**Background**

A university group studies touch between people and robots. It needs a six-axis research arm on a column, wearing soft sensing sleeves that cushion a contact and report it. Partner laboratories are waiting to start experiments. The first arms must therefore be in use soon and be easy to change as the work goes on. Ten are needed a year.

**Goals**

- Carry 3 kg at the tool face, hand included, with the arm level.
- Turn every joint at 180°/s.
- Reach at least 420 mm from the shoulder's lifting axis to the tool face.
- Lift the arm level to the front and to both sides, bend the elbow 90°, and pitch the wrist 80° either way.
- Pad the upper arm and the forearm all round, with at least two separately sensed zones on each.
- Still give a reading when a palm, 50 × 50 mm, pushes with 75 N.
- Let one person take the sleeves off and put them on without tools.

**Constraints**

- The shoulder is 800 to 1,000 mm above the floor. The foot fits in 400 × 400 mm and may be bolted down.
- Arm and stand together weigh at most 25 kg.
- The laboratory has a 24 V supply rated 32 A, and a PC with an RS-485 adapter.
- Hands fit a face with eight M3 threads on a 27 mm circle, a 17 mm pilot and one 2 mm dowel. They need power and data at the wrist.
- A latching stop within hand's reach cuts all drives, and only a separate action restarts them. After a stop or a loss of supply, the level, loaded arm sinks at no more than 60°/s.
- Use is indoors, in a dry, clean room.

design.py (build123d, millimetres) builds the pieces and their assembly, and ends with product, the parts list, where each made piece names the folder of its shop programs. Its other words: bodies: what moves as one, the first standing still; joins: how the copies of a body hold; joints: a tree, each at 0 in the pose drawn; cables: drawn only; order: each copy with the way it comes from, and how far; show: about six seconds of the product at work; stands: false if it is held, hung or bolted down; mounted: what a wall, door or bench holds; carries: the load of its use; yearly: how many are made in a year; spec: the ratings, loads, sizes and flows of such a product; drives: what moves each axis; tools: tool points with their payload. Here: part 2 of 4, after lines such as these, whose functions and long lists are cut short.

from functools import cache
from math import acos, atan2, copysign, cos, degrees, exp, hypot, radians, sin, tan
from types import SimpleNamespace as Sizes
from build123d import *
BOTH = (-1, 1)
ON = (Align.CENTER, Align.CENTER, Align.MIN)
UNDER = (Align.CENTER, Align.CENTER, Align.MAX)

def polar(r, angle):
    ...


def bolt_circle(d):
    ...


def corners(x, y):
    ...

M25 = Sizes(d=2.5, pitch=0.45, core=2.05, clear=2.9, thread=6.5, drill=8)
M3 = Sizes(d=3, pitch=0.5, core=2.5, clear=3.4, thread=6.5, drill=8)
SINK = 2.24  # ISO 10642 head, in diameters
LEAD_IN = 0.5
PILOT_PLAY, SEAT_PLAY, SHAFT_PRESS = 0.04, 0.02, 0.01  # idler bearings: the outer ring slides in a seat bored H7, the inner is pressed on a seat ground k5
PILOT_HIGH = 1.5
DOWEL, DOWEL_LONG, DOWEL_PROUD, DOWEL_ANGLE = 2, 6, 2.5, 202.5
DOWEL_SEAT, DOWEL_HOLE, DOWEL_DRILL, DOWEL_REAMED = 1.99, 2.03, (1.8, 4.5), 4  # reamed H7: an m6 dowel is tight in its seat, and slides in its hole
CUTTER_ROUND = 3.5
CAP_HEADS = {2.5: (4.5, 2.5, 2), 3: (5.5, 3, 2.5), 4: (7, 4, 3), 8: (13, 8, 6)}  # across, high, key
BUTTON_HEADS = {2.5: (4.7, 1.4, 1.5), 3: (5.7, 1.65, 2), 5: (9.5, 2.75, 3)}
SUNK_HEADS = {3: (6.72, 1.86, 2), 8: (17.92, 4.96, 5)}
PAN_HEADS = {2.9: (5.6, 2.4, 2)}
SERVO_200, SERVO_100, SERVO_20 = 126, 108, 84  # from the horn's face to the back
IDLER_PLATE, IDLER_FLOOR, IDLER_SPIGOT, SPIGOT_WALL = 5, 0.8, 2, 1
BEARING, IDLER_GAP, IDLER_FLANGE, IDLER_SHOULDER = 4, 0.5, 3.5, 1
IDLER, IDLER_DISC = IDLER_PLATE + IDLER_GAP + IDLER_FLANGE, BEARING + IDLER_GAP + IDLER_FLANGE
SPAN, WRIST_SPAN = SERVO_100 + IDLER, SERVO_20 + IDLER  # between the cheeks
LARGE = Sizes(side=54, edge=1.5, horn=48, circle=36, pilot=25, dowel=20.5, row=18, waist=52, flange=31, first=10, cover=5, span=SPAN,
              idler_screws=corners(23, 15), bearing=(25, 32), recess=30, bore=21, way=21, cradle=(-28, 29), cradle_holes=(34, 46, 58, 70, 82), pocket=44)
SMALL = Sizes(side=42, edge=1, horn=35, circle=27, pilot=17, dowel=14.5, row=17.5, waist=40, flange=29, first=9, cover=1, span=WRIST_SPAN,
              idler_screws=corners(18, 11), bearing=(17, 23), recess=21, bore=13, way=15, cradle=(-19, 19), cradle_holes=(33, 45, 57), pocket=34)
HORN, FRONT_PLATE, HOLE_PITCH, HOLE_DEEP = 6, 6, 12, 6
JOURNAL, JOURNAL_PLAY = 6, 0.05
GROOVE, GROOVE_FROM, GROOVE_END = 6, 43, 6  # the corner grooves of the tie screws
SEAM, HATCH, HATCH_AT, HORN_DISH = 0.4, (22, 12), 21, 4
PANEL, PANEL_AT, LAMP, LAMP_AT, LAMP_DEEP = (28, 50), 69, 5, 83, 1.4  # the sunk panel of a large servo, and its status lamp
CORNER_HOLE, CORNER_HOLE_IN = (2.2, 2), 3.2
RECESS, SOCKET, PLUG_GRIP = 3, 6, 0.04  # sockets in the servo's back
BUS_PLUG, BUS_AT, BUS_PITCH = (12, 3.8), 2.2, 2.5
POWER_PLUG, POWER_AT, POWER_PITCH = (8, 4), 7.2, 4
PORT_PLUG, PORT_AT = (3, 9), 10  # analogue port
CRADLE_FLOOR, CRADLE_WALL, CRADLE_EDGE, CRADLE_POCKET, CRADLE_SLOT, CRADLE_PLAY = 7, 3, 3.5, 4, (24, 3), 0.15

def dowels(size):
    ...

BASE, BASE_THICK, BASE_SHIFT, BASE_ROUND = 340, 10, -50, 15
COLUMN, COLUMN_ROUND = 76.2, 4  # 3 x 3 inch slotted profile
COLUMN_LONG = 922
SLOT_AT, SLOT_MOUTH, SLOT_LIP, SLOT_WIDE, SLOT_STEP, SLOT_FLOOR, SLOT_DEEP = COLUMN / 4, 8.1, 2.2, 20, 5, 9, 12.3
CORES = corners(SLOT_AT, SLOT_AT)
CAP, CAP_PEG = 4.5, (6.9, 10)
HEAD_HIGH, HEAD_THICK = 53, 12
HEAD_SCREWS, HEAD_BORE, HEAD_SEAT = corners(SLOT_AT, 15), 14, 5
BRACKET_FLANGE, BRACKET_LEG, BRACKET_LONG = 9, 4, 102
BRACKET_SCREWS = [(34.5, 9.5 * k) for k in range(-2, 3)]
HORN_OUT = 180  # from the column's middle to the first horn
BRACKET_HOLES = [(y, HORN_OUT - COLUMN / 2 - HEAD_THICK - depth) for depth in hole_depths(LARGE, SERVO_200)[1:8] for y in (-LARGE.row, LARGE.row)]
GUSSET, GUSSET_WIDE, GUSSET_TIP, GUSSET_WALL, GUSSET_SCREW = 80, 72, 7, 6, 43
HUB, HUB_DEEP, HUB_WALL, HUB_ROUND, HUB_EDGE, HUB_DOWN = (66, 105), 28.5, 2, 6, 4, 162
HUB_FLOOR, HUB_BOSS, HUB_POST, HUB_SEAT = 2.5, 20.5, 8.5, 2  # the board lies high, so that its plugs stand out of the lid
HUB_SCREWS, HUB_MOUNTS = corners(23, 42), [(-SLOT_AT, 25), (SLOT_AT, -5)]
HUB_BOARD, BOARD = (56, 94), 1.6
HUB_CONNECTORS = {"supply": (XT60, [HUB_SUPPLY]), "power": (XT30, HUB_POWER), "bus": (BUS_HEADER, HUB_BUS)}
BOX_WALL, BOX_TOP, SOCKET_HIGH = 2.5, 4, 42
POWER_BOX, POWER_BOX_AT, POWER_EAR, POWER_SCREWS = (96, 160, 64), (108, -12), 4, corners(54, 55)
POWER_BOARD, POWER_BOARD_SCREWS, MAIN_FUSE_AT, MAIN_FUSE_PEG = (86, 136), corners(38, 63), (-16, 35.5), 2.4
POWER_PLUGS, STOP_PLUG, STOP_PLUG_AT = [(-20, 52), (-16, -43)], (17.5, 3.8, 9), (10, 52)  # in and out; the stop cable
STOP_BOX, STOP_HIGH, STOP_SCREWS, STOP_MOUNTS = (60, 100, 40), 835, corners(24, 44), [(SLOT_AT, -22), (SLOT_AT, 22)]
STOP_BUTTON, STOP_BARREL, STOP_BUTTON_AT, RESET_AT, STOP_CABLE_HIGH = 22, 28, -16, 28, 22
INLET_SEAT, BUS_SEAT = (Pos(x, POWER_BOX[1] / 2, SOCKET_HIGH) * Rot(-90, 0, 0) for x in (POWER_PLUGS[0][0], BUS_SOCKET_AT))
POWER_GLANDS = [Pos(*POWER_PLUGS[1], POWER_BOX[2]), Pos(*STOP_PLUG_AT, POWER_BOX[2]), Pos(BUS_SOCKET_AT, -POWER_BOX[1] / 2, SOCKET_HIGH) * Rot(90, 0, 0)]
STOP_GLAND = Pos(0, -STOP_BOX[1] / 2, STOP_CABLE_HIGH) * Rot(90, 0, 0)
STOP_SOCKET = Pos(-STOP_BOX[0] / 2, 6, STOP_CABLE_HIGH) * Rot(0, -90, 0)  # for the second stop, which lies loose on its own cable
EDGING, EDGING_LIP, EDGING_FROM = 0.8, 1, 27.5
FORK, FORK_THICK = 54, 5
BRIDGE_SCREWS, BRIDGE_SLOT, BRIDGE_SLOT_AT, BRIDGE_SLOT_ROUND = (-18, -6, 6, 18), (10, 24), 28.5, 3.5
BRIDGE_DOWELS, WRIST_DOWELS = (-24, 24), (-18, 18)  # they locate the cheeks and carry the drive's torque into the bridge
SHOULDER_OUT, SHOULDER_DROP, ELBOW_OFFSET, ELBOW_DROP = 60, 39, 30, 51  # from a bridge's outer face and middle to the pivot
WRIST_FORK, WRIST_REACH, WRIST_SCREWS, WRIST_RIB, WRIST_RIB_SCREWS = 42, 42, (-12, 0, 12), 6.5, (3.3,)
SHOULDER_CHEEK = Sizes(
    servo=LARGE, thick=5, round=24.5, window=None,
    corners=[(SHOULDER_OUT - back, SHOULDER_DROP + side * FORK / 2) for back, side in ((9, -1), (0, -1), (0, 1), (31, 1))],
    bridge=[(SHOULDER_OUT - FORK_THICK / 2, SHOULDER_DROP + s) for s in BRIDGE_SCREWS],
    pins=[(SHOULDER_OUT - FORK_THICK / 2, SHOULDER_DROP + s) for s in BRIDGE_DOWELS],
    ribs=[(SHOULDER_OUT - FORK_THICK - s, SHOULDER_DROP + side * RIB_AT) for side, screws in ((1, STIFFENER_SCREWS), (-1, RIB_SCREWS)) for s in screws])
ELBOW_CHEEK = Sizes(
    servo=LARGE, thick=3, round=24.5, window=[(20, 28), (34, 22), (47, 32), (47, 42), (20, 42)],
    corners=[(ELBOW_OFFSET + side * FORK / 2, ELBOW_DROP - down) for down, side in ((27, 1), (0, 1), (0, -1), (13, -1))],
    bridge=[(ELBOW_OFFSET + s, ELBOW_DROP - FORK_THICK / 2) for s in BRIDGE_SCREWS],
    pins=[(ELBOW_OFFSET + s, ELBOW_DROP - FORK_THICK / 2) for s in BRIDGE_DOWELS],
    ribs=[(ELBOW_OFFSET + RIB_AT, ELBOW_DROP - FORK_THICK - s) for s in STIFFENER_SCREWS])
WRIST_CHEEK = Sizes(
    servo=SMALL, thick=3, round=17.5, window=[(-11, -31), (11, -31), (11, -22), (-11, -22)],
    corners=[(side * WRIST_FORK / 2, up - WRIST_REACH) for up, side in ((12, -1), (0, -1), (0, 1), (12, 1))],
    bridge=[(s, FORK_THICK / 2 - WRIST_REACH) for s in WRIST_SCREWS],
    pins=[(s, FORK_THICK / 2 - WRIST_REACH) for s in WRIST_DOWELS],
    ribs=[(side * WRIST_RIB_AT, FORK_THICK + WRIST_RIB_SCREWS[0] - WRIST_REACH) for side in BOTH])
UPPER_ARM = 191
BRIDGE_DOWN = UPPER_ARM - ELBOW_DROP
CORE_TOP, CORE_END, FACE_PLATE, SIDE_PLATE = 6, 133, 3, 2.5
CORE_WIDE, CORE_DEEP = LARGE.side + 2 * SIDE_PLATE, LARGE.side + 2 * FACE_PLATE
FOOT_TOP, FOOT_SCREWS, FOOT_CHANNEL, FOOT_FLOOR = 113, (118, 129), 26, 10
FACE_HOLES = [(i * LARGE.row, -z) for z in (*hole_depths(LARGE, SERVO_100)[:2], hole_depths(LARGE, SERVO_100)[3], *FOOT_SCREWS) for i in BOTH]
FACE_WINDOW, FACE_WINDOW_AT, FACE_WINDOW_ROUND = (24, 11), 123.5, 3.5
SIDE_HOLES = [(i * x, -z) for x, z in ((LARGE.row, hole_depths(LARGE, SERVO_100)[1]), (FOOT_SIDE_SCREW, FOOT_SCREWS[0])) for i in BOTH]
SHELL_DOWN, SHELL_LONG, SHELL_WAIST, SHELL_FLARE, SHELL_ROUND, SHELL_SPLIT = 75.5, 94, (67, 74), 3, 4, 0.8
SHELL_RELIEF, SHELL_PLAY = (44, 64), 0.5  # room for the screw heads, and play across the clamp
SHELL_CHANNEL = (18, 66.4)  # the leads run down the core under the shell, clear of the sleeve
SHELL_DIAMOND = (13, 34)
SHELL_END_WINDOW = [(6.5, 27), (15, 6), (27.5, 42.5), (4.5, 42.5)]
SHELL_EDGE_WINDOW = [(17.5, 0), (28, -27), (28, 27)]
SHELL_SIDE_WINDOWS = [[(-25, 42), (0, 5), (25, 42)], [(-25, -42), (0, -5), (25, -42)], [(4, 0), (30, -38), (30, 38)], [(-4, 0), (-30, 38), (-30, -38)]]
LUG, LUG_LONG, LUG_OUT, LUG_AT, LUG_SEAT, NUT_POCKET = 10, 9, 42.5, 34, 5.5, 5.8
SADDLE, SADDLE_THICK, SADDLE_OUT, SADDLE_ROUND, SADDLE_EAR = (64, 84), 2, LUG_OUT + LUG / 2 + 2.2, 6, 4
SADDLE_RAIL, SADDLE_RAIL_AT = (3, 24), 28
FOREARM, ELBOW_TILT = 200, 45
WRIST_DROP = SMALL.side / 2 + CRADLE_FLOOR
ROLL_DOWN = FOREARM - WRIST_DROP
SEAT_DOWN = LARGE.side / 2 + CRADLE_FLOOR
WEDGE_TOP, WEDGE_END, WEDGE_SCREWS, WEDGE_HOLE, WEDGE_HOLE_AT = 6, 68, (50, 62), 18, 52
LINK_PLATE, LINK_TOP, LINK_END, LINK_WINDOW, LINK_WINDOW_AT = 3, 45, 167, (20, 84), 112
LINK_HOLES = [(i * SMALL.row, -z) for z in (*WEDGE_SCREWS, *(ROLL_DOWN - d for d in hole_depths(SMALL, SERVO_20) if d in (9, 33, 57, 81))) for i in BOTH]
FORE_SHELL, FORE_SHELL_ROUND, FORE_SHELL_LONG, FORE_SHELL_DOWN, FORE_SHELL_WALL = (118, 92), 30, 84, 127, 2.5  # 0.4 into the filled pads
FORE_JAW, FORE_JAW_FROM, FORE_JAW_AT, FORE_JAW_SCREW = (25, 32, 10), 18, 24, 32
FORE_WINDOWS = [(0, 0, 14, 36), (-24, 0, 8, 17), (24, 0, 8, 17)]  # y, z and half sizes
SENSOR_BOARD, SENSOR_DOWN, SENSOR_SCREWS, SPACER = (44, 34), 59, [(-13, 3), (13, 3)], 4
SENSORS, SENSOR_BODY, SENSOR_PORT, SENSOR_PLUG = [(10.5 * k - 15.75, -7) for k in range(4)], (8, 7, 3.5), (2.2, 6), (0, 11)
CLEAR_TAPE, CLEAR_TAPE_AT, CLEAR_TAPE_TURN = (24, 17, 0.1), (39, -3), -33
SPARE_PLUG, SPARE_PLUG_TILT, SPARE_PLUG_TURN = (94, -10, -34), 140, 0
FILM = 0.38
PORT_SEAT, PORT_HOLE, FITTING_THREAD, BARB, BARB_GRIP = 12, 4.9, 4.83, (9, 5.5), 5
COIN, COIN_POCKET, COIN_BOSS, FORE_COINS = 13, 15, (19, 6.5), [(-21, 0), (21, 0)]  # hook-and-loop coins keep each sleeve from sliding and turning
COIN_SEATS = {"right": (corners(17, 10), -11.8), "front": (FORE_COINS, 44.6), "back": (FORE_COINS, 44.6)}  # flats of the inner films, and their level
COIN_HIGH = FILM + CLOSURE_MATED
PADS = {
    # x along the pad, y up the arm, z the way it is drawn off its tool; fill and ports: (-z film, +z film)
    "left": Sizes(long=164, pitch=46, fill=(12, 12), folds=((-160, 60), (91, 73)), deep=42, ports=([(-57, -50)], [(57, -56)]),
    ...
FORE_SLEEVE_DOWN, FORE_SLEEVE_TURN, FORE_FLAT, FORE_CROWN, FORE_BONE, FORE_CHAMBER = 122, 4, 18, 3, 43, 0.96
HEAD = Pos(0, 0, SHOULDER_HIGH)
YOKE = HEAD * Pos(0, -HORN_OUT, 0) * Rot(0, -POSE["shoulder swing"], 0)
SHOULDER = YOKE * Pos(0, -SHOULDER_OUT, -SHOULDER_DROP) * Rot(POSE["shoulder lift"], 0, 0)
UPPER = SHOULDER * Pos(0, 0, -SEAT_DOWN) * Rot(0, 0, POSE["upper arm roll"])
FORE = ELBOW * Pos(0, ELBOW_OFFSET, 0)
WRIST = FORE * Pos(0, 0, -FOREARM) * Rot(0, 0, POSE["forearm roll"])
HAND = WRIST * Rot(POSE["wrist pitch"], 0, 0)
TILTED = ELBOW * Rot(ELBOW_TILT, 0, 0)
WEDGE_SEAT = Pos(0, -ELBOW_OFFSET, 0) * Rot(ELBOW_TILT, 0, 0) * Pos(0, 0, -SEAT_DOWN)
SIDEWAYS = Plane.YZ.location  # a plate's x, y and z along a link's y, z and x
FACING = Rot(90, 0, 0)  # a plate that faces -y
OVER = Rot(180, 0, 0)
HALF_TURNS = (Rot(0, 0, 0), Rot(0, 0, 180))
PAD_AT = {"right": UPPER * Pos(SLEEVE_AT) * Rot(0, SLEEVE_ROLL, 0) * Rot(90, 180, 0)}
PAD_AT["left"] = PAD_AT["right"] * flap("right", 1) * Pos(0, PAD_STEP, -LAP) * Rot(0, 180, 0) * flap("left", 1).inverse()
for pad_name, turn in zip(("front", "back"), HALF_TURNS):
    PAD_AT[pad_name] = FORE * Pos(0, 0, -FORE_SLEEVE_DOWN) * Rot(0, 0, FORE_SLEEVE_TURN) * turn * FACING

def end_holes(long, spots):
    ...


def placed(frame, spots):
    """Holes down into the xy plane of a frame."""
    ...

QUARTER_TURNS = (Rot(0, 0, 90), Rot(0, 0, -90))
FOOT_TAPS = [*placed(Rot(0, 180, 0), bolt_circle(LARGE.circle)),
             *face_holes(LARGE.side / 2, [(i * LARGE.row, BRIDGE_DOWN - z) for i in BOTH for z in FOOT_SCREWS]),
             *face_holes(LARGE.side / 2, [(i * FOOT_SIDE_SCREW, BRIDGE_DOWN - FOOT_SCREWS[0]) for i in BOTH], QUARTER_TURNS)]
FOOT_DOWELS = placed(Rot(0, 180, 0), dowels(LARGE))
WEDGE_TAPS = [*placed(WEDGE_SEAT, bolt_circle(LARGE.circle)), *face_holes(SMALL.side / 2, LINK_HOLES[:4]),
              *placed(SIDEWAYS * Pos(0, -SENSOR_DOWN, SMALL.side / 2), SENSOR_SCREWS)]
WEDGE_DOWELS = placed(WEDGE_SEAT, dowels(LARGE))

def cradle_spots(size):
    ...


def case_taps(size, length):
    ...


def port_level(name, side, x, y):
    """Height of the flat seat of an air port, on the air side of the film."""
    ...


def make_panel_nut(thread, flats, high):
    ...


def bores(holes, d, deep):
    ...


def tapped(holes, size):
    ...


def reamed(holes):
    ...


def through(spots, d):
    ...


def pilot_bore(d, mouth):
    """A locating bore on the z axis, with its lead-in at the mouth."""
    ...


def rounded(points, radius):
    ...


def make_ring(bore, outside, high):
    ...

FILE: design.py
# ================================================================ servos
def make_servo_case(size, length):
    """Motor, cycloid reducer, output bearing, encoders and driver in one closed case; the horn's face is z = 0."""
    large, back = size is LARGE, Pos(0, 0, -length) * OVER
    with BuildPart() as part:
        with BuildSketch(Plane.XY.offset(-HORN)) as outline:
            Rectangle(size.side, size.side)
            chamfer(outline.vertices(), size.edge)
        extrude(amount=HORN - length)
        with BuildSketch(Plane.XY.offset(-HORN - FRONT_PLATE)):
            Circle(size.side)
            Circle(size.waist / 2, mode=Mode.SUBTRACT)
        extrude(amount=HORN + FRONT_PLATE - size.flange, mode=Mode.SUBTRACT)
        if large:
            with Locations(*[(x, y, -GROOVE_FROM) for x, y in corners(size.side / 2, size.side / 2)]):
                Box(2 * GROOVE, 2 * GROOVE, length - GROOVE_FROM - GROOVE_END, align=UNDER, mode=Mode.SUBTRACT)
            with BuildSketch(Plane.XY.offset(-size.flange - FRONT_PLATE), Plane.XY.offset(size.cover - length)):
                Circle(size.side)
                Rectangle(size.side - 2 * SEAM, size.side - 2 * SEAM, mode=Mode.SUBTRACT)
            extrude(amount=-SEAM, mode=Mode.SUBTRACT)
            with BuildSketch(Plane(panel_face(PANEL_AT))):
                RectangleRounded(*PANEL, 2)
            extrude(amount=-SEAM, mode=Mode.SUBTRACT)
            bores(placed(panel_face(LAMP_AT), [(0, 0)]), LAMP, LAMP_DEEP)
            for depth in (HORN, size.flange):
                bores(placed(Pos(0, 0, -depth), corners(*2 * [size.side / 2 - CORNER_HOLE_IN])), *CORNER_HOLE)
        with BuildSketch(Plane((Rot(0, 0, 0) if large else QUARTER_TURNS[1]) * FACING * Pos(0, -size.flange - HATCH_AT, size.side / 2))):
            RectangleRounded(*HATCH, 3)
            RectangleRounded(HATCH[0] - 2 * SEAM, HATCH[1] - 2 * SEAM, 3 - SEAM, mode=Mode.SUBTRACT)
            with GridLocations(HATCH[0] - 7, 1, 2, 1):
                Circle(1.8)
        extrude(amount=-SEAM, mode=Mode.SUBTRACT)
        for d, top, deep in journal(size):
            with Locations((0, 0, top + JOURNAL_PLAY)):
                Cylinder(d / 2 + JOURNAL_PLAY, deep + 2 * JOURNAL_PLAY, align=UNDER, mode=Mode.SUBTRACT)
        bores(case_taps(size, length), M3.d, HOLE_DEEP)
        with Locations(back):
            Cylinder(size.recess / 2, RECESS, align=UNDER, mode=Mode.SUBTRACT)
            for plug, spots in sockets(size):
                with Locations(*spots):
                    Box(*(side - PLUG_GRIP for side in plug), RECESS + SOCKET, align=UNDER, mode=Mode.SUBTRACT)
    return part.part


def panel_face(depth):
    return QUARTER_TURNS[1] * FACING * Pos(0, -depth, LARGE.side / 2)


def make_servo_lamp():
    with BuildPart() as part:
        Cylinder(LAMP / 2, LAMP_DEEP - SEAM, align=ON)
    return part.part


def make_servo_plug(plug):  # its grooved end stands out of the socket, to be gripped
    with BuildPart() as part:
        Box(*plug, SOCKET + RECESS, align=ON)
        with Locations((0, 0, SOCKET + 1)):
            Box(*plug, 1, align=ON, mode=Mode.SUBTRACT)
            Box(*(side - 1 for side in plug), 1, align=ON)
    return part.part


def journal(size):  # diameter, top and length of the output's two steps in the case
    return [(size.horn - 12, -HORN + 0.3, JOURNAL + 0.3), (size.horn - 8, -HORN - JOURNAL / 2, JOURNAL / 2)]


def sockets(size):
    bus = [(BUS_PLUG, [(0, i * BUS_AT) for i in BOTH])]
    return bus + [(POWER_PLUG, [(0, i * POWER_AT) for i in BOTH]), (PORT_PLUG, [(PORT_AT, 0)])] if size is LARGE else bus


def make_servo_horn(size):
    with BuildPart() as part:
        Cylinder(size.horn / 2, HORN - 0.3, align=UNDER)
        Cylinder((size.pilot - PILOT_PLAY) / 2, PILOT_HIGH, align=ON)
        chamfer(part.edges().group_by(Axis.Z)[-1], LEAD_IN)
        with Locations(dowels(size)[0]):
            Cylinder(DOWEL / 2, DOWEL_PROUD, align=ON)
        for d, top, deep in journal(size):
            with Locations((0, 0, top)):
                Cylinder(d / 2, deep, align=UNDER)
        bores(placed(Pos(0, 0, PILOT_HIGH), [(0, 0)]), size.bore, PILOT_HIGH + HORN_DISH)
        bores(horn_taps(size), M3.d, HORN)
    return part.part


def horn_taps(size):
    return placed(Pos(), bolt_circle(size.circle)) + placed(Pos(0, 0, -HORN_DISH), [(0, 0)])


def make_tie_head():
    with BuildPart() as part:
        Cylinder(2.5, 2.5, align=ON)
        fillet(part.edges().group_by(Axis.Z)[-1], 1)
    return part.part


def idler_outline(size):
    with BuildSketch() as outline:
        Rectangle(size.side, size.side)
        chamfer(outline.vertices(), size.edge)
    return outline.sketch


def make_idler_plate(size):
    """Its spigot centres it in the recess of the servo's back; the bearing floats in its seat, clear of the floor."""
    with BuildPart() as part:
        extrude(idler_outline(size), amount=IDLER_PLATE)
        Cylinder((size.recess - PILOT_PLAY) / 2, IDLER_SPIGOT, align=UNDER)
        chamfer(part.edges().group_by(Axis.Z)[0], LEAD_IN)
        Hole(size.recess / 2 - SPIGOT_WALL)
        seat = size.bearing[1] + SEAT_PLAY  # of the thin ball bearing
        with Locations((0, 0, IDLER_PLATE)):
            Cylinder(seat / 2, IDLER_PLATE - IDLER_FLOOR, align=UNDER, mode=Mode.SUBTRACT)
            Cone(seat / 2, seat / 2 + LEAD_IN, LEAD_IN, align=UNDER, mode=Mode.SUBTRACT)
        through(size.idler_screws, M3.clear)
    return part.part


def idler_profile(size):
    """The outside of an idler disc, (radius, z) from the bearing's end to the cheek's."""
    seat, pilot, flange, top = (size.bearing[0] + SHAFT_PRESS) / 2, (size.pilot - PILOT_PLAY) / 2, BEARING + IDLER_GAP, IDLER_DISC + PILOT_HIGH
    return [(seat - LEAD_IN, 0), (seat, LEAD_IN), (seat, BEARING), (seat + IDLER_SHOULDER, BEARING), (seat + IDLER_SHOULDER, flange),
            (size.horn / 2, flange), (size.horn / 2, IDLER_DISC), (pilot, IDLER_DISC), (pilot, top - LEAD_IN), (pilot - LEAD_IN, top)]


def make_idler_disc(size):
    with BuildPart() as part:
        with BuildSketch(Plane.XZ):
            Polygon((size.way / 2, 0), *idler_profile(size), (size.way / 2, IDLER_DISC + PILOT_HIGH), align=None)
        revolve(axis=Axis.Z)
        through(bolt_circle(size.circle), M3.d)
    return part.part


def make_cradle(size):
    (start, end), inside = size.cradle, size.side + CRADLE_PLAY
    with BuildPart() as part:
        with Locations(((start + end) / 2, 0)):
            Box(end - start, size.side + 2 * CRADLE_WALL, cradle_spots(size)[0][1] + CRADLE_EDGE, align=ON)
        with Locations((0, 0, CRADLE_FLOOR)):
            Box(2 * size.side, inside, size.side, align=ON, mode=Mode.SUBTRACT)
            chamfer(part.edges().filter_by(Axis.X).group_by(Axis.Z)[-1].sort_by(Axis.Y)[1:3], LEAD_IN)
            Cylinder(size.pocket / 2, CRADLE_POCKET, align=UNDER, mode=Mode.SUBTRACT)
            if size is LARGE:
                Box(2 * size.side, *CRADLE_SLOT, align=UNDER, mode=Mode.SUBTRACT)
        pilot_bore(size.pilot, OVER)
        through(bolt_circle(size.circle), M3.clear)
        through(dowels(size), DOWEL_HOLE)
        bores(placed(FACING * Pos(0, 0, size.side), cradle_spots(size)), M3.clear, 2 * size.side)
    return part.part


# ================================================================ forks
def bridge_slots():
    with BuildSketch() as slots:
        with GridLocations(2 * BRIDGE_SLOT_AT, 1, 2, 1):
            RectangleRounded(*BRIDGE_SLOT, BRIDGE_SLOT_ROUND)
    return slots.sketch


def make_fork_bridge():
    with BuildPart() as part:
        Box(SPAN, FORK, FORK_THICK, align=ON)
        extrude(bridge_slots(), amount=FORK_THICK, mode=Mode.SUBTRACT)
        pilot_bore(LARGE.pilot, OVER)
        through(bolt_circle(LARGE.circle), M3.clear)
        through(dowels(LARGE), DOWEL_HOLE)
        tapped(end_holes(SPAN, BRIDGE_SCREWS), M3)
        reamed(end_holes(SPAN, BRIDGE_DOWELS))
    return part.part


def edge_strip(hole, thick, start):
    """A rubber channel on the rim of a hole in a plate, from x = start on."""
    lip, lining = offset(hole, EDGING_LIP), offset(hole, -EDGING)
    with BuildPart() as part:
        extrude(Pos(0, 0, -EDGING) * lip, amount=thick + 2 * EDGING, dir=(0, 0, 1))
        extrude(lip - hole, amount=thick, dir=(0, 0, 1), mode=Mode.SUBTRACT)
        extrude(lining, amount=2 * thick, dir=(0, 0, 1), both=True, mode=Mode.SUBTRACT)
        split(bisect_by=Plane.YZ.offset(start))
    return part.part


def make_edging():  # in the slot that the leads pass
    return edge_strip(bridge_slots().faces().sort_by(Axis.X)[-1], FORK_THICK, EDGING_FROM)


def make_wrist_edging():  # in the window of the wrist's cheek, for the lead of a hand
    return edge_strip(rounded(WRIST_CHEEK.window, CUTTER_ROUND).face(), WRIST_CHEEK.thick, -WRIST_FORK)


def make_rib(long, deep, screws, relief=None):
    with BuildPart() as part:
        Box(long, deep, FORK_THICK, align=(Align.CENTER, Align.MIN, Align.MIN))
        if relief:
            with Locations((0, deep / 2, FORK_THICK)):
                Box(relief[0], deep, relief[1], align=UNDER, mode=Mode.SUBTRACT)
        tapped(end_holes(long, screws), M25)
    return part.part


def make_wrist_bridge():  # its outer face, z = 0, takes a hand, one way round only: the pattern of the small horn
    with BuildPart() as part:
        Box(WRIST_SPAN, WRIST_FORK, FORK_THICK, align=ON)
        pilot_bore(SMALL.pilot, OVER)
        through(bolt_circle(SMALL.circle), M3.d)
        through(dowels(SMALL)[:1], DOWEL_HOLE)
        tapped(end_holes(WRIST_SPAN, WRIST_SCREWS), M3)
        reamed(end_holes(WRIST_SPAN, WRIST_DOWELS))
    return part.part


def cheek_outline(cheek):
    """From the round end at the pivot, anticlockwise through the corners and back."""
    def touch(corner, way):
        return polar(cheek.round, degrees(atan2(corner[1], corner[0]) + way * acos(cheek.round / hypot(*corner))))

    with BuildSketch() as outline:
        Polygon((0, 0), touch(cheek.corners[0], -1), *cheek.corners, touch(cheek.corners[-1], 1), align=None)
        Circle(cheek.round)
    return outline.sketch


def make_cheek(cheek):
    """The pivot is the origin; the same piece serves on both sides."""
    with BuildPart() as part:
        extrude(cheek_outline(cheek), amount=cheek.thick)
        if cheek.window:
            extrude(rounded(cheek.window, CUTTER_ROUND), amount=cheek.thick, dir=(0, 0, 1), mode=Mode.SUBTRACT)
        pilot_bore(cheek.servo.pilot, (0, 0, cheek.thick))
        through(bolt_circle(cheek.servo.circle) + cheek.bridge, M3.clear)
        through(cheek.ribs, M25.clear)
        through([dowels(cheek.servo)[0][::-1], *cheek.pins], DOWEL_HOLE)
    return part.part


# ================================================================ upper arm
def face_window():
    with BuildSketch() as window:
        with Locations((0, -FACE_WINDOW_AT)):
            RectangleRounded(*FACE_WINDOW, FACE_WINDOW_ROUND)
    return window.sketch


def make_face_plate():
    with BuildPart() as part:
        with Locations((0, -(CORE_TOP + CORE_END) / 2)):
            Box(LARGE.side, CORE_END - CORE_TOP, FACE_PLATE, align=ON)
        extrude(face_window(), amount=FACE_PLATE, mode=Mode.SUBTRACT)
        through(FACE_HOLES, M3.clear)
    return part.part


def make_side_plate():
    with BuildPart() as part:
        with Locations((0, -(CORE_TOP + CORE_END) / 2)):
            Box(CORE_DEEP, CORE_END - CORE_TOP, SIDE_PLATE, align=ON)
        with Locations(*[(x, y, SIDE_PLATE) for x, y in SIDE_HOLES]):
            CounterSinkHole(M3.clear / 2, SINK * M3.d / 2, counter_sink_angle=90)
    return part.part


def make_core_foot():
    with BuildPart() as part:
        Box(LARGE.side, CORE_DEEP, BRIDGE_DOWN - CORE_END, align=ON)
        Box(LARGE.side, LARGE.side, BRIDGE_DOWN - FOOT_TOP, align=ON)
        with Locations((0, 0, FOOT_FLOOR)):
            Box(FOOT_CHANNEL, CORE_DEEP, LARGE.side, align=ON, mode=Mode.SUBTRACT)  # way for the leads
        tapped(FOOT_TAPS, M3)
        reamed(FOOT_DOWELS)
    return part.part


def nut_pocket():
    with BuildSketch() as pocket:
        RegularPolygon(NUT_POCKET / 2, 6, major_radius=False)
    return pocket.sketch


def make_upper_shell():
    """One of two like halves that clamp on the core and back the sleeve."""
    half = SHELL_LONG / 2
    lugs = [(j * LUG_OUT, k * LUG_AT) for j in BOTH for k in BOTH]
    with BuildPart() as part:
        for z, flare in [(-half, 1), (6 - half, 0.72), (14 - half, 0.3), (24 - half, 0.05), (0, 0), (half - 24, 0.05), (half - 14, 0.3), (half - 6, 0.72), (half, 1)]:
            with BuildSketch(Plane.XY.offset(z)):
                RectangleRounded(*(size + 2 * SHELL_FLARE * flare for size in SHELL_WAIST), SHELL_ROUND)
        loft()
        fillet(part.edges().group_by(Axis.Z)[0] + part.edges().group_by(Axis.Z)[-1], 1.8)
        Box(CORE_WIDE, CORE_DEEP + SHELL_PLAY, SHELL_LONG + 2, mode=Mode.SUBTRACT)
        for room in (SHELL_RELIEF, SHELL_CHANNEL):
            Box(*room, SHELL_LONG + 2, mode=Mode.SUBTRACT)
        wide, high = SHELL_DIAMOND
        for window in ([(wide, 0), (0, high), (-wide, 0), (0, -high)], SHELL_END_WINDOW, [(x, -z) for x, z in SHELL_END_WINDOW[::-1]], SHELL_EDGE_WINDOW):
            extrude(Plane.XZ * rounded(window, 2.5), amount=CORE_DEEP, both=True, mode=Mode.SUBTRACT)
        for window in SHELL_SIDE_WINDOWS:
            extrude(Plane.YZ * rounded(window, 1), amount=CORE_WIDE, dir=(1, 0, 0), mode=Mode.SUBTRACT)
        with BuildSketch(Plane.YZ):
            with Locations(*lugs):
                Circle(LUG / 2)
        extrude(amount=LUG_LONG)
        with BuildSketch(Plane.YZ):
            with Locations(*[(y - copysign(LUG / 2, y), z) for y, z in lugs]):
                Rectangle(LUG - 2, LUG - 2)
        extrude(amount=LUG_LONG / 2)
        bores(placed(SIDEWAYS * Pos(0, 0, LUG_LONG), lugs), M3.clear, LUG_LONG)
        for y, z in lugs:
            extrude(SIDEWAYS * Pos(y, z, LUG_SEAT) * nut_pocket(), amount=LUG_LONG - LUG_SEAT, mode=Mode.SUBTRACT)
        split(bisect_by=Plane.YZ.offset(SHELL_SPLIT / 2))
    return part.part


def make_saddle():  # covers the shell's rear lugs, hangs on their screws, and gives the sleeve's coins a flat
    lugs = [(LUG_OUT, k * LUG_AT) for k in BOTH]
    with BuildPart() as part:
        with BuildSketch(Plane.XZ.offset(-SADDLE_OUT)):
            RectangleRounded(*SADDLE, SADDLE_ROUND)
        extrude(amount=SADDLE_THICK)
        fillet(part.edges().group_by(Axis.Y)[-1], 1)
        with Locations(*[(i * SADDLE_RAIL_AT, SHELL_WAIST[1] / 2, 0) for i in BOTH]):
            Box(SADDLE_RAIL[0], SADDLE_OUT - SADDLE_THICK - SHELL_WAIST[1] / 2, SADDLE_RAIL[1], align=(Align.CENTER, Align.MIN, Align.CENTER))
        with BuildSketch(Plane.YZ.offset(-LUG_LONG)):
            with Locations(*lugs):
                Circle(LUG / 2 - 1)
                Rectangle(SADDLE_OUT - SADDLE_THICK - LUG_OUT, LUG - 2, align=(Align.MIN, Align.CENTER))
                Circle(M3.clear / 2, mode=Mode.SUBTRACT)
        extrude(amount=-SADDLE_EAR)
    return part.part


# ================================================================ forearm
def wedge_outline():
    """Seen along the elbow axis; the slope carries the cradle."""
    half, slope = SMALL.side / 2, lambda y: (y + ELBOW_OFFSET) * tan(radians(ELBOW_TILT)) - SEAT_DOWN / cos(radians(ELBOW_TILT))
    top = (-WEDGE_TOP - slope(0)) / tan(radians(ELBOW_TILT))
    with BuildSketch() as outline:
        Polygon((-half, -WEDGE_END), (half, -WEDGE_END), (half, -WEDGE_TOP), (top, -WEDGE_TOP), (-half, slope(-half)), align=None)
    return outline.sketch


def make_elbow_wedge():
    with BuildPart() as part:
        extrude(Plane.YZ * wedge_outline(), amount=SMALL.side / 2, both=True)
        bores(placed(SIDEWAYS * Pos(0, 0, SMALL.side / 2), [(0, -WEDGE_HOLE_AT)]), WEDGE_HOLE, SMALL.side)
        tapped(WEDGE_TAPS, M3)
        reamed(WEDGE_DOWELS)
    return part.part


def link_window():
    with BuildSketch() as window:
        with Locations((0, -LINK_WINDOW_AT)):
            RectangleRounded(*LINK_WINDOW, 6)
    return window.sketch


def make_forearm_plate():
    with BuildPart() as part:
        with Locations((0, -(LINK_TOP + LINK_END) / 2)):
            Box(SMALL.side, LINK_END - LINK_TOP, LINK_PLATE, align=ON)
        extrude(link_window(), amount=LINK_PLATE, mode=Mode.SUBTRACT)
        through(LINK_HOLES, M3.clear)
    return part.part


def make_forearm_shell():
    wide, deep = FORE_SHELL
    screws = [(j * FORE_JAW_SCREW, k * FORE_JAW_AT) for j in BOTH for k in BOTH]
    with BuildPart() as part:
        with Locations(*[(0, j * (FORE_JAW_FROM + FORE_JAW[1] / 2), k * FORE_JAW_AT) for j in BOTH for k in BOTH]):
            Box(*FORE_JAW, align=(Align.MIN, Align.CENTER, Align.CENTER))
        with BuildSketch():
            RectangleRounded(wide - FORE_SHELL_WALL, deep - FORE_SHELL_WALL, FORE_SHELL_ROUND, FORE_SLEEVE_TURN)
        extrude(amount=FORE_SHELL_LONG / 2, both=True, mode=Mode.INTERSECT)
        with BuildSketch():
            RectangleRounded(wide, deep, FORE_SHELL_ROUND, FORE_SLEEVE_TURN)
            RectangleRounded(wide - 2 * FORE_SHELL_WALL, deep - 2 * FORE_SHELL_WALL, FORE_SHELL_ROUND - FORE_SHELL_WALL, FORE_SLEEVE_TURN, mode=Mode.SUBTRACT)
        extrude(amount=FORE_SHELL_LONG / 2, both=True)
        for side in BOTH:
            face = Rot(0, 0, FORE_SLEEVE_TURN) * Pos(FORE_COINS[1][0], side * deep / 2, FORE_SHELL_DOWN - FORE_SLEEVE_DOWN) * Rot(-90 * side, 0, 0)
            with Locations(face * Pos(0, 0, -1)):
                Cylinder(COIN_BOSS[0] / 2, COIN_BOSS[1] - 1, align=UNDER)
            bores(placed(face, [(0, 0)]), COIN_POCKET, deep / 2 - COIN_SEATS["front"][1] + COIN_HIGH)
        for y, z, across, up in FORE_WINDOWS:
            extrude(Plane.YZ * rounded([(y + across, z), (y, z + up), (y - across, z), (y, z - up)], 2.5), amount=wide, dir=(1, 0, 0), mode=Mode.SUBTRACT)
        Box(SMALL.side, SMALL.side + 2 * LINK_PLATE + SHELL_PLAY, FORE_SHELL_LONG, mode=Mode.SUBTRACT)
        bores(placed(SIDEWAYS * Pos(0, 0, LUG_SEAT), screws), M3.clear, LUG_SEAT)
        for y, z in screws:
            extrude(SIDEWAYS * Pos(y, z, LUG_SEAT) * nut_pocket(), amount=wide, mode=Mode.SUBTRACT)
        split(bisect_by=Plane.YZ.offset(SHELL_SPLIT / 2))
    return part.part

def make_pressure_sensor():  # Honeywell ABP, leadless, one barbed port
    with BuildPart() as part:
        Box(*SENSOR_BODY, align=ON)
        Cylinder(SENSOR_PORT[0] / 2, SENSOR_BODY[2] + SENSOR_PORT[1], align=ON)
        bores(placed(Pos(0, 0, SENSOR_BODY[2] + SENSOR_PORT[1]), [(0, 0)]), 1.2, SENSOR_PORT[1])
    return part.part


def make_spare_plug():
    """Four ways at 2.5 mm, with its keying grooves."""
    with BuildPart() as part:
        Box(*BUS_PLUG, 8, align=ON)
        Box(BUS_PLUG[0] + 1.5, BUS_PLUG[1] + 0.6, 1.2, align=ON)
        with Locations((0, BUS_PLUG[1] / 2, 2)):
            with GridLocations(BUS_PITCH, 1, 4, 1):
                Box(1.2, 1, 5, align=ON, mode=Mode.SUBTRACT)
    return part.part


# ================================================================ screws and nuts
def make_screw(head, d, long):
    """ISO 4762 cap, ISO 7380 button, ISO 10642 countersunk or pan head; the shank points to -z."""
    across, high, key = {"cap": CAP_HEADS, "button": BUTTON_HEADS, "sunk": SUNK_HEADS, "pan": PAN_HEADS}[head][d]
    top = 0 if head == "sunk" else high
    with BuildPart() as part:
        with BuildSketch(Plane.XZ):
            with BuildLine():
                tip = [(0, top), (0, -long), (0.38 * d, -long), (d / 2, 0.12 * d - long)]
                if head == "sunk":
                    Polyline(*tip, (d / 2, (d - across) / 2), (across / 2, 0), close=True)
                elif head == "cap":
                    Polyline(*tip, (d / 2, 0), (across / 2, 0), (across / 2, 0.9 * high), (across / 2 - 0.1 * high, high), close=True)
                else:
                    Polyline((0.7 * key, high), *tip, (d / 2, 0), (across / 2, 0), (across / 2, 0.2 * high))
                    RadiusArc((across / 2, 0.2 * high), (0.7 * key, high), -across / 2)
            make_face()
        revolve(axis=Axis.Z)
        with BuildSketch(Plane.XY.offset(top)):
            RegularPolygon(key / 2, 6, major_radius=False)
        extrude(amount=-0.55 * high, mode=Mode.SUBTRACT)
    return part.part


def make_lock_nut():
    """ISO 10511 M3."""
    with BuildPart() as part:
        add(make_panel_nut(M3.d, 5.5, 2.4))
        add(make_ring(M3.d, 5.2, 4))
    return part.part


def make_dowel():
    with BuildPart() as part:
        Cylinder(DOWEL / 2, DOWEL_LONG, align=ON)
        chamfer(part.edges().filter_by(GeomType.CIRCLE), 0.3)
    return part.part


# ================================================================ where each copy lies, in the order of assembly
# Screws into metal go in with medium thread locker.
COPIES, ORDER, JOINS = [], [], []
UP, DOWN = (0, 0, 1), (0, 0, -1)


def heading(frame, way):
    return [round(v, 6) for v in (frame * Pos(way)).position - frame.position]


def copies(piece, body, frame, spots=((0, 0),)):
    first = len(places(piece))
    COPIES.extend((f"{piece}-{first + k + 1}", body, frame * Pos(spot)) for k, spot in enumerate(spots))
    return [name for name, _, _ in COPIES[-len(spots):]]


def places(piece):
    return [frame for name, _, frame in COPIES if name.rpartition("-")[0] == piece]


def put(steps, names, frame, travel, way=UP):
    steps.append({"put": names, "from": heading(frame, way), "travel": travel} if steps else {"put": names})
    return names


def fit(steps, piece, body, frame, travel, way=UP, spots=((0, 0),)):
    return put(steps, copies(piece, body, frame, spots), frame, travel, way)


def screw(steps, piece, body, frame, spots=((0, 0),)):
    return fit(steps, piece, body, frame, float(piece.rpartition("x")[2]) + 6, spots=spots)


def join(names, others, how):
    JOINS.extend([a, b, how] for a in names for b in others)


def mount(group, steps, frame, travel, way=UP):
    ORDER.append({"group": group, "steps": steps})
    put(ORDER, ["@" + group], frame, travel, way)


def servo(steps, watts, fixed, moving, case_at, horn_at):
    """Gives the servo's two parts and the frame of its back."""
    size, length = SERVOS[watts]
    parts = copies(f"Servo case {watts} W", fixed, case_at) + copies(f"Servo horn {watts} W", moving, horn_at)
    ties = corners(*2 * [(size.side - GROOVE) / 2])
    ends = (Pos(0, 0, -GROOVE_FROM) * OVER, Pos(0, 0, GROOVE_END - length)) if watts == 100 else ()
    heads = [name for end in ends for name in copies("Servo tie screw", fixed, case_at * end, ties)]
    lamp = copies(f"Servo lamp {watts} W", fixed, case_at * panel_face(LAMP_AT) * Pos(0, 0, -LAMP_DEEP)) if size is LARGE else []
    put(steps, parts + heads + lamp, case_at, 0)
    screw(steps, "Button screw M3x5", moving, horn_at * Pos(0, 0, -HORN_DISH))
    return parts, case_at * Pos(0, 0, -length) * OVER


def plug_in(steps, size, body, parts, back, plugs):
    """The plugs of a servo's leads."""
    for (piece, count), (_, spots) in zip(plugs, sockets(size)):
        names = fit(steps, piece, body, back * Pos(0, 0, -RECESS - SOCKET), 30, spots=spots[:count])
        join(names, parts[:1], "press")  # friction-locked plugs, which pull out again


def idler(steps, size, fixed, moving, back, fork_back):
    """The bearing is pressed on its disc by the inner ring, aside; the two then slide into the plate by hand."""
    kind, aside, seat = "Large" if size is LARGE else "Small", [], Pos(0, 0, IDLER_PLATE - BEARING)
    fit(steps, f"{kind} idler plate", fixed, back, 10)
    screw(steps, "Button screw M3x10", fixed, back * Pos(0, 0, IDLER_PLATE), size.idler_screws)
    disc = fit(aside, f"{kind} idler disc", moving, fork_back * seat, 0)
    outer, inner = copies(f"{kind} bearing outer ring", fixed, back * seat), copies(f"{kind} bearing inner ring", moving, fork_back * seat)
    put(aside, outer + inner, back, 12, DOWN)
    join(disc, inner, "press")
    ORDER.append({"group": f"{fixed} idler", "steps": aside})
    put(steps, [f"@{fixed} idler"], back, 12)


def pitch_servo(watts, fixed, moving, link, fork):
    """The servo of a pitch axis with its idler, built aside; its case goes with link, its horn with fork."""
    size, length = SERVOS[watts]
    across, steps = Pos(-size.span / 2, 0, 0) * Rot(0, -90, 0), []
    parts, back = servo(steps, watts, fixed, moving, link * across, fork * across)
    idler(steps, size, fixed, moving, back, fork * across * Pos(0, 0, -length) * OVER)
    return steps, parts, back


def fit_bridge(piece, body, cheek, frame, spots, way=UP):
    """A bridge, with the dowels for its cheeks pressed into both ends beforehand."""
    steps = []
    bridge = fit(steps, piece, body, frame, 0)
    for end in BOTH:
        join(fit(steps, "Dowel", body, frame * Pos(end * (cheek.servo.span / 2 + DOWEL_PROUD - DOWEL_LONG), 0, FORK_THICK / 2) * Rot(0, 90 * end, 0), 10, spots=[(0, y) for y in spots]), bridge, "press")
    mount(f"{body} bridge", steps, frame, 10, way)
    return bridge


def cheek_frames(cheek, fork, side):
    """Where a cheek lies, and how the screws on its outer face stand."""
    outside = fork * SIDEWAYS * Pos(0, 0, side * (cheek.servo.span / 2 + cheek.thick))
    return (outside, outside * OVER) if side < 0 else (outside * Pos(0, 0, -cheek.thick), outside)


def cheek_screws(piece, body, cheek, fork, side, spots):
    screw(ORDER, piece, body, cheek_frames(cheek, fork, side)[1], [(x, side * y) for x, y in spots])


def fit_cheek(piece, body, cheek, fork, side):
    return fit(ORDER, piece, body, cheek_frames(cheek, fork, side)[0], 12, (0, 0, side))


def cradle_screws(size, body, frame):
    for side in BOTH:
        screw(ORDER, "Button screw M3x8", body, frame * Rot(90, 90 - 90 * side, 0) * Pos(0, 0, size.side / 2 + CRADLE_WALL), [(side * x, z) for x, z in cradle_spots(size)])


def fit_cradle(steps, size, body, frame):
    fit(steps, "Large cradle" if size is LARGE else "Small cradle", body, frame, 10)
    screw(steps, "Button screw M3x8", body, frame * Pos(0, 0, CRADLE_FLOOR - CRADLE_POCKET), bolt_circle(size.circle))


def fit_shell(piece, body, frame, spots, saddle=False):
    """Two like halves; a saddle goes under the heads of the rear screws."""
    halves = [fit(ORDER, piece, body, frame * turn, 60, (1, 0, 0))[0] for turn in HALF_TURNS]
    for turn in HALF_TURNS:
        fit(ORDER, "Lock nut M3", body, frame * turn * SIDEWAYS * Pos(0, 0, -LUG_SEAT) * OVER, 50, spots=spots)
        bolt, seat = "Cap screw M3x16", LUG_SEAT
        if saddle and turn is HALF_TURNS[1]:
            halves += fit(ORDER, "Sleeve saddle", body, frame, 20, (0, 1, 0))
            bolt, seat = "Cap screw M3x25", LUG_LONG + SADDLE_EAR
        fit(ORDER, bolt, body, frame * turn * SIDEWAYS * Pos(0, 0, seat), 70, spots=spots)
    return halves


def build_pad(name, body, barbs):
    """Ports into the films, then the films welded at rim and dog-bones; gives the steps, the films by side, and the barbs' frames."""
    frame, steps, films, mouths = PAD_AT[name], [], {}, []
    inner = 1 if name == "left" else -1
    seat = lambda side, x, y, way: frame * Plane((x, y, port_level(name, side, x, y) + side * FILM), x_dir=way, z_dir=(0, 0, side)).location
    films[inner] = fit(steps, f"{name.title()} pad inner film", body, frame, 0)
    for spot, way in zip(PADS[name].ports[inner > 0], barbs):
        join(fit(steps, "Air fitting", body, seat(inner, *spot, way), 10), films[inner], "glue")  # sealed with epoxy
        fit(steps, "Fitting nut", body, seat(inner, *spot, way) * Pos(0, 0, -FILM) * OVER, 20)
        mouths.append(seat(inner, *spot, way) * Pos(BARB[0], 0, BARB[1]) * Rot(0, 90, 0))
    films[-inner] = fit(steps, f"{name.title()} pad outer film", body, frame, 100, (0, 0, -inner))
    for spot in PADS[name].ports[inner < 0]:
        join(fit(steps, "Fill valve", body, seat(-inner, *spot, barbs[0]), 10), films[-inner], "weld")
    join(films[1], films[-1], "weld")  # radio-frequency weld
    return steps, films, mouths


def fit_coins(piece, name, body):
    """Each coin is a hook and a loop half, mated; one sticks to the shell, the other to the pad."""
    spots, level = COIN_SEATS[name]
    return fit(ORDER, piece, body, PAD_AT[name] * Pos(0, 0, level - COIN_HIGH), 10, spots=spots)


def fit_panel_part(steps, piece, nut, frame, wall, way_out=None):
    """A gland, socket or button, and its nut behind the wall."""
    fit(steps, piece, "stand", frame, 35)
    steps.append({"put": copies(nut, "stand", frame * Pos(0, 0, -wall) * OVER), "path": [heading(frame, (0, 0, -26)), *([way_out] if way_out else [])]})


SERVOS = {200: (LARGE, SERVO_200), 100: (LARGE, SERVO_100), 20: (SMALL, SERVO_20)}
THROUGH, LAST, BUS_ONLY = [("Bus plug", 2), ("Power plug", 2), ("Port plug", 1)], [("Bus plug", 2), ("Power plug", 1)], [("Bus plug", 2)]

# the stand
COLUMN_AT, COLUMN_FACE = Pos(0, 0, BASE_THICK), HEAD * Pos(0, -COLUMN / 2, 0) * FACING
GUSSET_AT, HUB_AT = COLUMN_FACE * Pos(0, -LARGE.side / 2, 0), HEAD * Pos(COLUMN / 2, 0, -HUB_DOWN) * SIDEWAYS
POWER_FRAME, HUB_TOP = COLUMN_AT * Pos(POWER_BOX_AT), HUB_AT * Pos(0, 0, HUB_BOSS + BOARD)
STOP_FRAME = Pos(COLUMN / 2, COLUMN / 2, STOP_HIGH) * Rot(0, 0, 180) * FACING  # behind the column, out of the arm's sweep and at a hand's height
GUSSET_SCREWS = [(i * SLOT_AT, -GUSSET_SCREW) for i in BOTH]
steps = []
fit(steps, "Base plate", "stand", Pos(), 0)
column = fit(steps, "Column", "stand", COLUMN_AT, 20)
screw(steps, "Countersunk screw M8x30", "stand", OVER, CORES)
mount("stand", steps, Pos(), 0)
fit(ORDER, "Slot nut M5", "stand", HUB_AT * Pos(0, 0, -SLOT_LIP), 220, (0, 1, 0), HUB_MOUNTS)
fit(ORDER, "Slot nut M5", "stand", STOP_FRAME * Pos(0, 0, -SLOT_LIP), 140, (0, 1, 0), STOP_MOUNTS)
fit(ORDER, "Slot nut M8", "stand", GUSSET_AT * Pos(0, 0, -SLOT_LIP), 120, (0, 1, 0), GUSSET_SCREWS)
fit(ORDER, "Slot nut M8", "stand", COLUMN_FACE * Pos(0, 0, -SLOT_LIP), 70, (0, 1, 0), HEAD_SCREWS)
fit(ORDER, "Head plate", "stand", COLUMN_FACE, 20)
fit(ORDER, "Cap screw M8x16", "stand", COLUMN_FACE * Pos(0, 0, HEAD_SEAT), 30, spots=HEAD_SCREWS)
fit(ORDER, "Gusset", "stand", GUSSET_AT, 20, (0, -1, 1))
fit(ORDER, "Cap screw M8x16", "stand", GUSSET_AT * Pos(0, 0, GUSSET_WALL), 70, spots=GUSSET_SCREWS)
cap = fit(ORDER, "Column cap", "stand", COLUMN_AT * Pos(0, 0, COLUMN_LONG), 20)
join(cap, column, "press")
join(fit(ORDER, "Cloth tape", "stand", COLUMN_AT * Pos(-COLUMN / 2, 0, COLUMN_LONG + CAP), 10, (-1, 0, 1)), cap, "glue")

# the hub
fit(ORDER, "Hub box", "stand", HUB_AT, 20)
fit(ORDER, "Button screw M5x12", "stand", HUB_AT * Pos(0, 0, HUB_FLOOR), 45, spots=HUB_MOUNTS)
steps = []
board = fit(steps, "Hub board", "stand", HUB_AT * Pos(0, 0, HUB_BOSS), 0)
HEADERS = {name: fit(steps, f"Hub {name} connector", "stand", HUB_TOP, 10, spots=spots) for name, (_, spots) in HUB_CONNECTORS.items()}
join(sum(HEADERS.values(), []), board, "solder")
mount("hub board", steps, HUB_AT, 30)
fit(ORDER, "Hub lid", "stand", HUB_AT, 30)
fit(ORDER, "Tapping screw 2.9x9.5", "stand", HUB_TOP * Pos(0, 0, HUB_SEAT), 35, spots=HUB_SCREWS)
for name, (kind, spots) in HUB_CONNECTORS.items():
    for plug, header in zip(fit(ORDER, f"Hub {name} plug", "stand", HUB_TOP * Pos(0, 0, kind.header), 15, spots=spots), HEADERS[name]):
        join([plug], [header], "press")  # friction-locked

# the power board on the base, under its box
POWER_TOP = POWER_FRAME * Pos(0, 0, SPACER + BOARD)
fit(ORDER, "Board spacer", "stand", POWER_FRAME, 20, spots=POWER_BOARD_SCREWS)
steps = []
board = fit(steps, "Power board", "stand", POWER_FRAME * Pos(0, 0, SPACER), 0)
for piece, spots in (("Power connector", POWER_PLUGS), ("Stop connector", [STOP_PLUG_AT])):
    join(fit(steps, piece, "stand", POWER_TOP, 10, spots=spots), board, "solder")
mount("power board", steps, POWER_FRAME, 30)
screw(ORDER, "Button screw M3x10", "stand", POWER_TOP, POWER_BOARD_SCREWS)
steps = []
fit(steps, "Power box", "stand", POWER_FRAME, 0)
for piece, nut, seat, wall in (("Power inlet", "Inlet nut", INLET_SEAT, BOX_WALL), ("Bus socket", "Socket nut", BUS_SEAT, BOX_WALL),
                               *(("Cable gland", "Gland nut", seat, wall) for seat, wall in zip(POWER_GLANDS, (BOX_TOP, BOX_TOP, BOX_WALL)))):
    fit_panel_part(steps, piece, nut, POWER_FRAME * seat, wall, [0, 0, -60])
mount("power box", steps, POWER_FRAME, 40)
screw(ORDER, "Cap screw M4x10", "stand", POWER_FRAME * Pos(0, 0, POWER_EAR), POWER_SCREWS)

# the stop box
STOP_LID = STOP_FRAME * Pos(0, 0, STOP_BOX[2])
steps = []
fit(steps, "Stop box", "stand", STOP_FRAME, 0)
fit_panel_part(steps, "Cable gland", "Gland nut", STOP_FRAME * STOP_GLAND, BOX_WALL, [0, 40, 0])
fit_panel_part(steps, "Stop socket", "Socket nut", STOP_FRAME * STOP_SOCKET, BOX_WALL, [0, 40, 0])
mount("stop box", steps, STOP_FRAME, 20)
fit(ORDER, "Button screw M5x12", "stand", STOP_FRAME * Pos(0, 0, BOX_TOP), 55, spots=STOP_MOUNTS)
steps = []
fit(steps, "Stop lid", "stand", STOP_LID, 0)
for piece, y in (("Stop button", STOP_BUTTON_AT), ("Reset button", RESET_AT)):
    fit_panel_part(steps, piece, "Button nut", STOP_LID * Pos(0, y, BOX_TOP), BOX_TOP)
mount("stop lid", steps, STOP_LID, 35)
screw(ORDER, "Tapping screw 2.9x9.5", "stand", STOP_LID * Pos(0, 0, HUB_SEAT), STOP_SCREWS)

# shoulder swing
BRACKETS = [COLUMN_FACE * Pos(0, 0, HEAD_THICK) * turn for turn in HALF_TURNS]
for frame in BRACKETS:
    fit(ORDER, "Shoulder bracket", "stand", frame, 20, (1, 0, 1))
    screw(ORDER, "Black cap screw M3x14", "stand", frame * Pos(0, 0, BRACKET_FLANGE), BRACKET_SCREWS)
steps = []
YOKE_BRIDGE = YOKE * FACING
swing, BACK_1 = servo(steps, 200, "stand", "yoke", HEAD * Pos(0, -HORN_OUT, 0) * FACING * Rot(0, 0, 90), YOKE_BRIDGE)
plug_in(steps, LARGE, "stand", swing, BACK_1, LAST)  # on the bench; the leads come down the head plate's channel with the servo
mount("swing servo", steps, HEAD, 70)
for frame in BRACKETS:
    screw(ORDER, "Button screw M3x8", "stand", frame * SIDEWAYS * Pos(0, 0, LARGE.side / 2 + BRACKET_LEG), BRACKET_HOLES)
SHOULDER_TIE = HEAD * Pos(12, -88, LARGE.side / 2)
join(fit(ORDER, "Shoulder cable tie", "stand", SHOULDER_TIE, 10), swing[:1], "glue")
fit_bridge("Fork bridge", "yoke", SHOULDER_CHEEK, YOKE_BRIDGE, BRIDGE_DOWELS)
screw(ORDER, "Button screw M3x10", "yoke", YOKE_BRIDGE * Pos(0, 0, FORK_THICK), bolt_circle(LARGE.circle))

# shoulder lift
YOKE_PIVOT, LIFT_TIE = YOKE * Pos(0, -SHOULDER_OUT, -SHOULDER_DROP), SHOULDER * Pos(5, LARGE.side / 2, -4) * Rot(-90, 0, 90)
for side in BOTH:
    if side > 0:
        steps, lift, BACK_2 = pitch_servo(100, "shoulder", "yoke", SHOULDER, YOKE_PIVOT)
        join(fit(steps, "Lift cable tie", "shoulder", LIFT_TIE, 10), lift[:1], "glue")
        mount("lift servo", steps, YOKE, 20, (1, 0, 0))
    fit_cheek("Shoulder cheek", "yoke", SHOULDER_CHEEK, YOKE_PIVOT, side)
    cheek_screws("Black cap screw M3x10", "yoke", SHOULDER_CHEEK, YOKE_PIVOT, side, SHOULDER_CHEEK.bridge)
    if side < 0:
        fit(ORDER, "Fork stiffener", "yoke", YOKE_BRIDGE * Pos(0, FORK / 2, FORK_THICK) * FACING, 20, DOWN)
        fit(ORDER, "Shoulder rib", "yoke", YOKE_BRIDGE * Pos(0, FORK_THICK - FORK / 2, FORK_THICK) * FACING, 20)
    cheek_screws("Black cap screw M2.5x10", "yoke", SHOULDER_CHEEK, YOKE_PIVOT, side, SHOULDER_CHEEK.ribs)
for side, piece in zip(BOTH, ("Button screw M3x10", "Button screw M3x8")):
    cheek_screws(piece, "yoke", SHOULDER_CHEEK, YOKE_PIVOT, side, bolt_circle(LARGE.circle))

# upper arm roll, and the core
steps = []
SHOULDER_CRADLE = SHOULDER * Pos(0, 0, -SEAT_DOWN)
roll, BACK_3 = servo(steps, 100, "upper arm", "shoulder", UPPER, SHOULDER_CRADLE)
fit_cradle(steps, LARGE, "shoulder", SHOULDER_CRADLE)
mount("roll servo", steps, SHOULDER, 25, DOWN)
cradle_screws(LARGE, "shoulder", SHOULDER_CRADLE)
plug_in(ORDER, LARGE, "upper arm", roll, BACK_3, THROUGH)
FOOT = UPPER * Pos(0, 0, -BRIDGE_DOWN)
ELBOW_BRIDGE, UPPER_TIE = FOOT * Rot(0, 180, 0), FOOT * Pos(0, 20, FOOT_FLOOR)
for turn in HALF_TURNS:
    face = UPPER * turn * FACING * Pos(0, 0, LARGE.side / 2)
    plate = fit(ORDER, "Core face plate", "upper arm", face, 15)
    if turn is HALF_TURNS[0]:
        foot = fit(ORDER, "Core foot", "upper arm", FOOT, 30, DOWN)
        join(fit(ORDER, "Upper arm cable tie", "upper arm", UPPER_TIE, 30, (0, 1, 0)), foot, "glue")
    screw(ORDER, "Button screw M3x8", "upper arm", face * Pos(0, 0, FACE_PLATE), FACE_HOLES)
CORE_TIE = UPPER * Pos(-3, CORE_DEEP / 2, -16) * Rot(-90, 0, 0)
join(fit(ORDER, "Core cable tie", "upper arm", CORE_TIE, 10), plate, "glue")
for turn in QUARTER_TURNS:
    face = UPPER * turn * FACING * Pos(0, 0, LARGE.side / 2)
    fit(ORDER, "Core side plate", "upper arm", face, 15)
    screw(ORDER, "Black countersunk screw M3x8", "upper arm", face * Pos(0, 0, SIDE_PLATE), SIDE_HOLES)
join(fit(ORDER, "Dowel", "upper arm", ELBOW_BRIDGE * Pos(0, 0, DOWEL_PROUD - DOWEL_LONG), 10, spots=dowels(LARGE)), foot, "press")
bridge = fit_bridge("Fork bridge", "upper arm", ELBOW_CHEEK, ELBOW_BRIDGE, BRIDGE_DOWELS)
join(fit(ORDER, "Edging", "upper arm", FOOT * OVER, 20), bridge, "glue")
screw(ORDER, "Button screw M3x10", "upper arm", ELBOW_BRIDGE * Pos(0, 0, FORK_THICK), bolt_circle(LARGE.circle))

# elbow
ELBOW_PIVOT = UPPER * Pos(0, -ELBOW_OFFSET, -UPPER_ARM)
for side in BOTH:
    if side > 0:
        steps, elbow, BACK_4 = pitch_servo(100, "forearm", "upper arm", TILTED * OVER, ELBOW_PIVOT)
        mount("elbow servo", steps, UPPER, 20, (1, 0, 0))
    fit_cheek("Elbow cheek", "upper arm", ELBOW_CHEEK, ELBOW_PIVOT, side)
    cheek_screws("Button screw M3x8", "upper arm", ELBOW_CHEEK, ELBOW_PIVOT, side, ELBOW_CHEEK.bridge)
    if side < 0:
        fit(ORDER, "Fork stiffener", "upper arm", ELBOW_BRIDGE * Pos(0, FORK / 2, FORK_THICK) * FACING, 20, DOWN)
    cheek_screws("Button screw M2.5x8", "upper arm", ELBOW_CHEEK, ELBOW_PIVOT, side, ELBOW_CHEEK.ribs)
for side, piece in zip(BOTH, ("Button screw M3x8", "Button screw M3x6")):
    cheek_screws(piece, "upper arm", ELBOW_CHEEK, ELBOW_PIVOT, side, bolt_circle(LARGE.circle))
steps = []
ELBOW_CRADLE = FORE * WEDGE_SEAT
wedge = fit(steps, "Elbow wedge", "forearm", FORE, 0)
join(fit(steps, "Dowel", "forearm", ELBOW_CRADLE * Pos(0, 0, DOWEL_PROUD - DOWEL_LONG), 10, spots=dowels(LARGE)), wedge, "press")
fit_cradle(steps, LARGE, "forearm", ELBOW_CRADLE)
mount("wedge", steps, TILTED, 25, DOWN)
cradle_screws(LARGE, "forearm", ELBOW_CRADLE)
join(fit(ORDER, "Clear tape", "forearm", TILTED * FACING * Pos(*CLEAR_TAPE_AT, LARGE.side / 2) * Rot(0, 0, CLEAR_TAPE_TURN), 10), elbow[:1], "glue")

# forearm roll
steps = []
WRIST_CRADLE = WRIST * Pos(0, 0, WRIST_DROP) * OVER
twist, BACK_5 = servo(steps, 20, "forearm", "wrist", FORE * Pos(0, 0, -ROLL_DOWN) * OVER, WRIST_CRADLE)
plug_in(steps, SMALL, "forearm", twist, BACK_5, BUS_ONLY)
fit_cradle(steps, SMALL, "wrist", WRIST_CRADLE)
for turn in HALF_TURNS:
    face = FORE * turn * FACING * Pos(0, 0, SMALL.side / 2)
    fit(ORDER, "Forearm plate", "forearm", face, 30, (0, -1, 0.2) if turn is HALF_TURNS[0] else UP)
    screw(ORDER, "Button screw M3x8", "forearm", face * Pos(0, 0, LINK_PLATE), LINK_HOLES[:4])
    if turn is HALF_TURNS[0]:
        mount("forearm servo", steps, FORE, 50, (0, 1, 0))
    screw(ORDER, "Button screw M3x8", "forearm", face * Pos(0, 0, LINK_PLATE), LINK_HOLES[4:])
FOREARM_TIE = FORE * SIDEWAYS * Pos(0, -100, SMALL.side / 2)
join(fit(ORDER, "Forearm cable tie", "forearm", FOREARM_TIE, 10), twist[:1], "glue")

# wrist pitch
steps, wrist, BACK_6 = pitch_servo(20, "wrist", "tool fork", WRIST, HAND)
mount("wrist servo", steps, WRIST, 20, DOWN)
cradle_screws(SMALL, "wrist", WRIST_CRADLE)
TOOL_FACE = HAND * Pos(0, 0, -WRIST_REACH)
for side, piece in zip(BOTH, ("Button screw M3x8", "Button screw M3x6")):
    cheek = fit_cheek("Wrist cheek", "tool fork", WRIST_CHEEK, HAND, side)
    cheek_screws(piece, "tool fork", WRIST_CHEEK, HAND, side, bolt_circle(SMALL.circle))
    if side < 0:
        join(fit(ORDER, "Wrist edging", "tool fork", cheek_frames(WRIST_CHEEK, HAND, side)[0], 10, DOWN), cheek, "glue")
        fit_bridge("Wrist bridge", "tool fork", WRIST_CHEEK, TOOL_FACE, WRIST_DOWELS, (1, 0, 0))
        for turn in HALF_TURNS:
            fit(ORDER, "Wrist rib", "tool fork", TOOL_FACE * turn * Pos(0, WRIST_FORK / 2, FORK_THICK) * FACING, 100, (1, 0, 0) if turn is HALF_TURNS[0] else (-1, 0, 0))
    cheek_screws("Button screw M3x8", "tool fork", WRIST_CHEEK, HAND, side, WRIST_CHEEK.bridge)
    cheek_screws("Button screw M2.5x8", "tool fork", WRIST_CHEEK, HAND, side, WRIST_CHEEK.ribs)

# the leads of the pitch servos are plugged in last, through the bores of the finished idlers
plug_in(ORDER, LARGE, "shoulder", lift, BACK_2, LAST)
plug_in(ORDER, LARGE, "forearm", elbow, BACK_4, LAST)
plug_in(ORDER, SMALL, "wrist", wrist, BACK_6, BUS_ONLY)
LEAD_FUSE_AT = FORE * Plane((74, -35, -10), x_dir=(0, 1, 0), z_dir=(-1, 0, -4)).location
fit(ORDER, "Lead fuse", "forearm", LEAD_FUSE_AT, 20, (0, 1, 0))
SPARE_AT = WRIST * Pos(SPARE_PLUG) * Rot(0, SPARE_PLUG_TILT, 0) * Rot(0, 0, SPARE_PLUG_TURN)
fit(ORDER, "Spare plug", "wrist", SPARE_AT, 20)

# the sensor board
SENSOR_AT = FORE * SIDEWAYS * Pos(0, -SENSOR_DOWN, SMALL.side / 2 + SPACER)
SENSOR_TOP = SENSOR_AT * Pos(0, 0, BOARD)
fit(ORDER, "Board spacer", "forearm", SENSOR_AT * Pos(0, 0, -SPACER), 20, spots=SENSOR_SCREWS)
steps = []
board = fit(steps, "Sensor board", "forearm", SENSOR_AT, 0)
join(fit(steps, "Pressure sensor", "forearm", SENSOR_TOP, 10, spots=SENSORS), board, "solder")
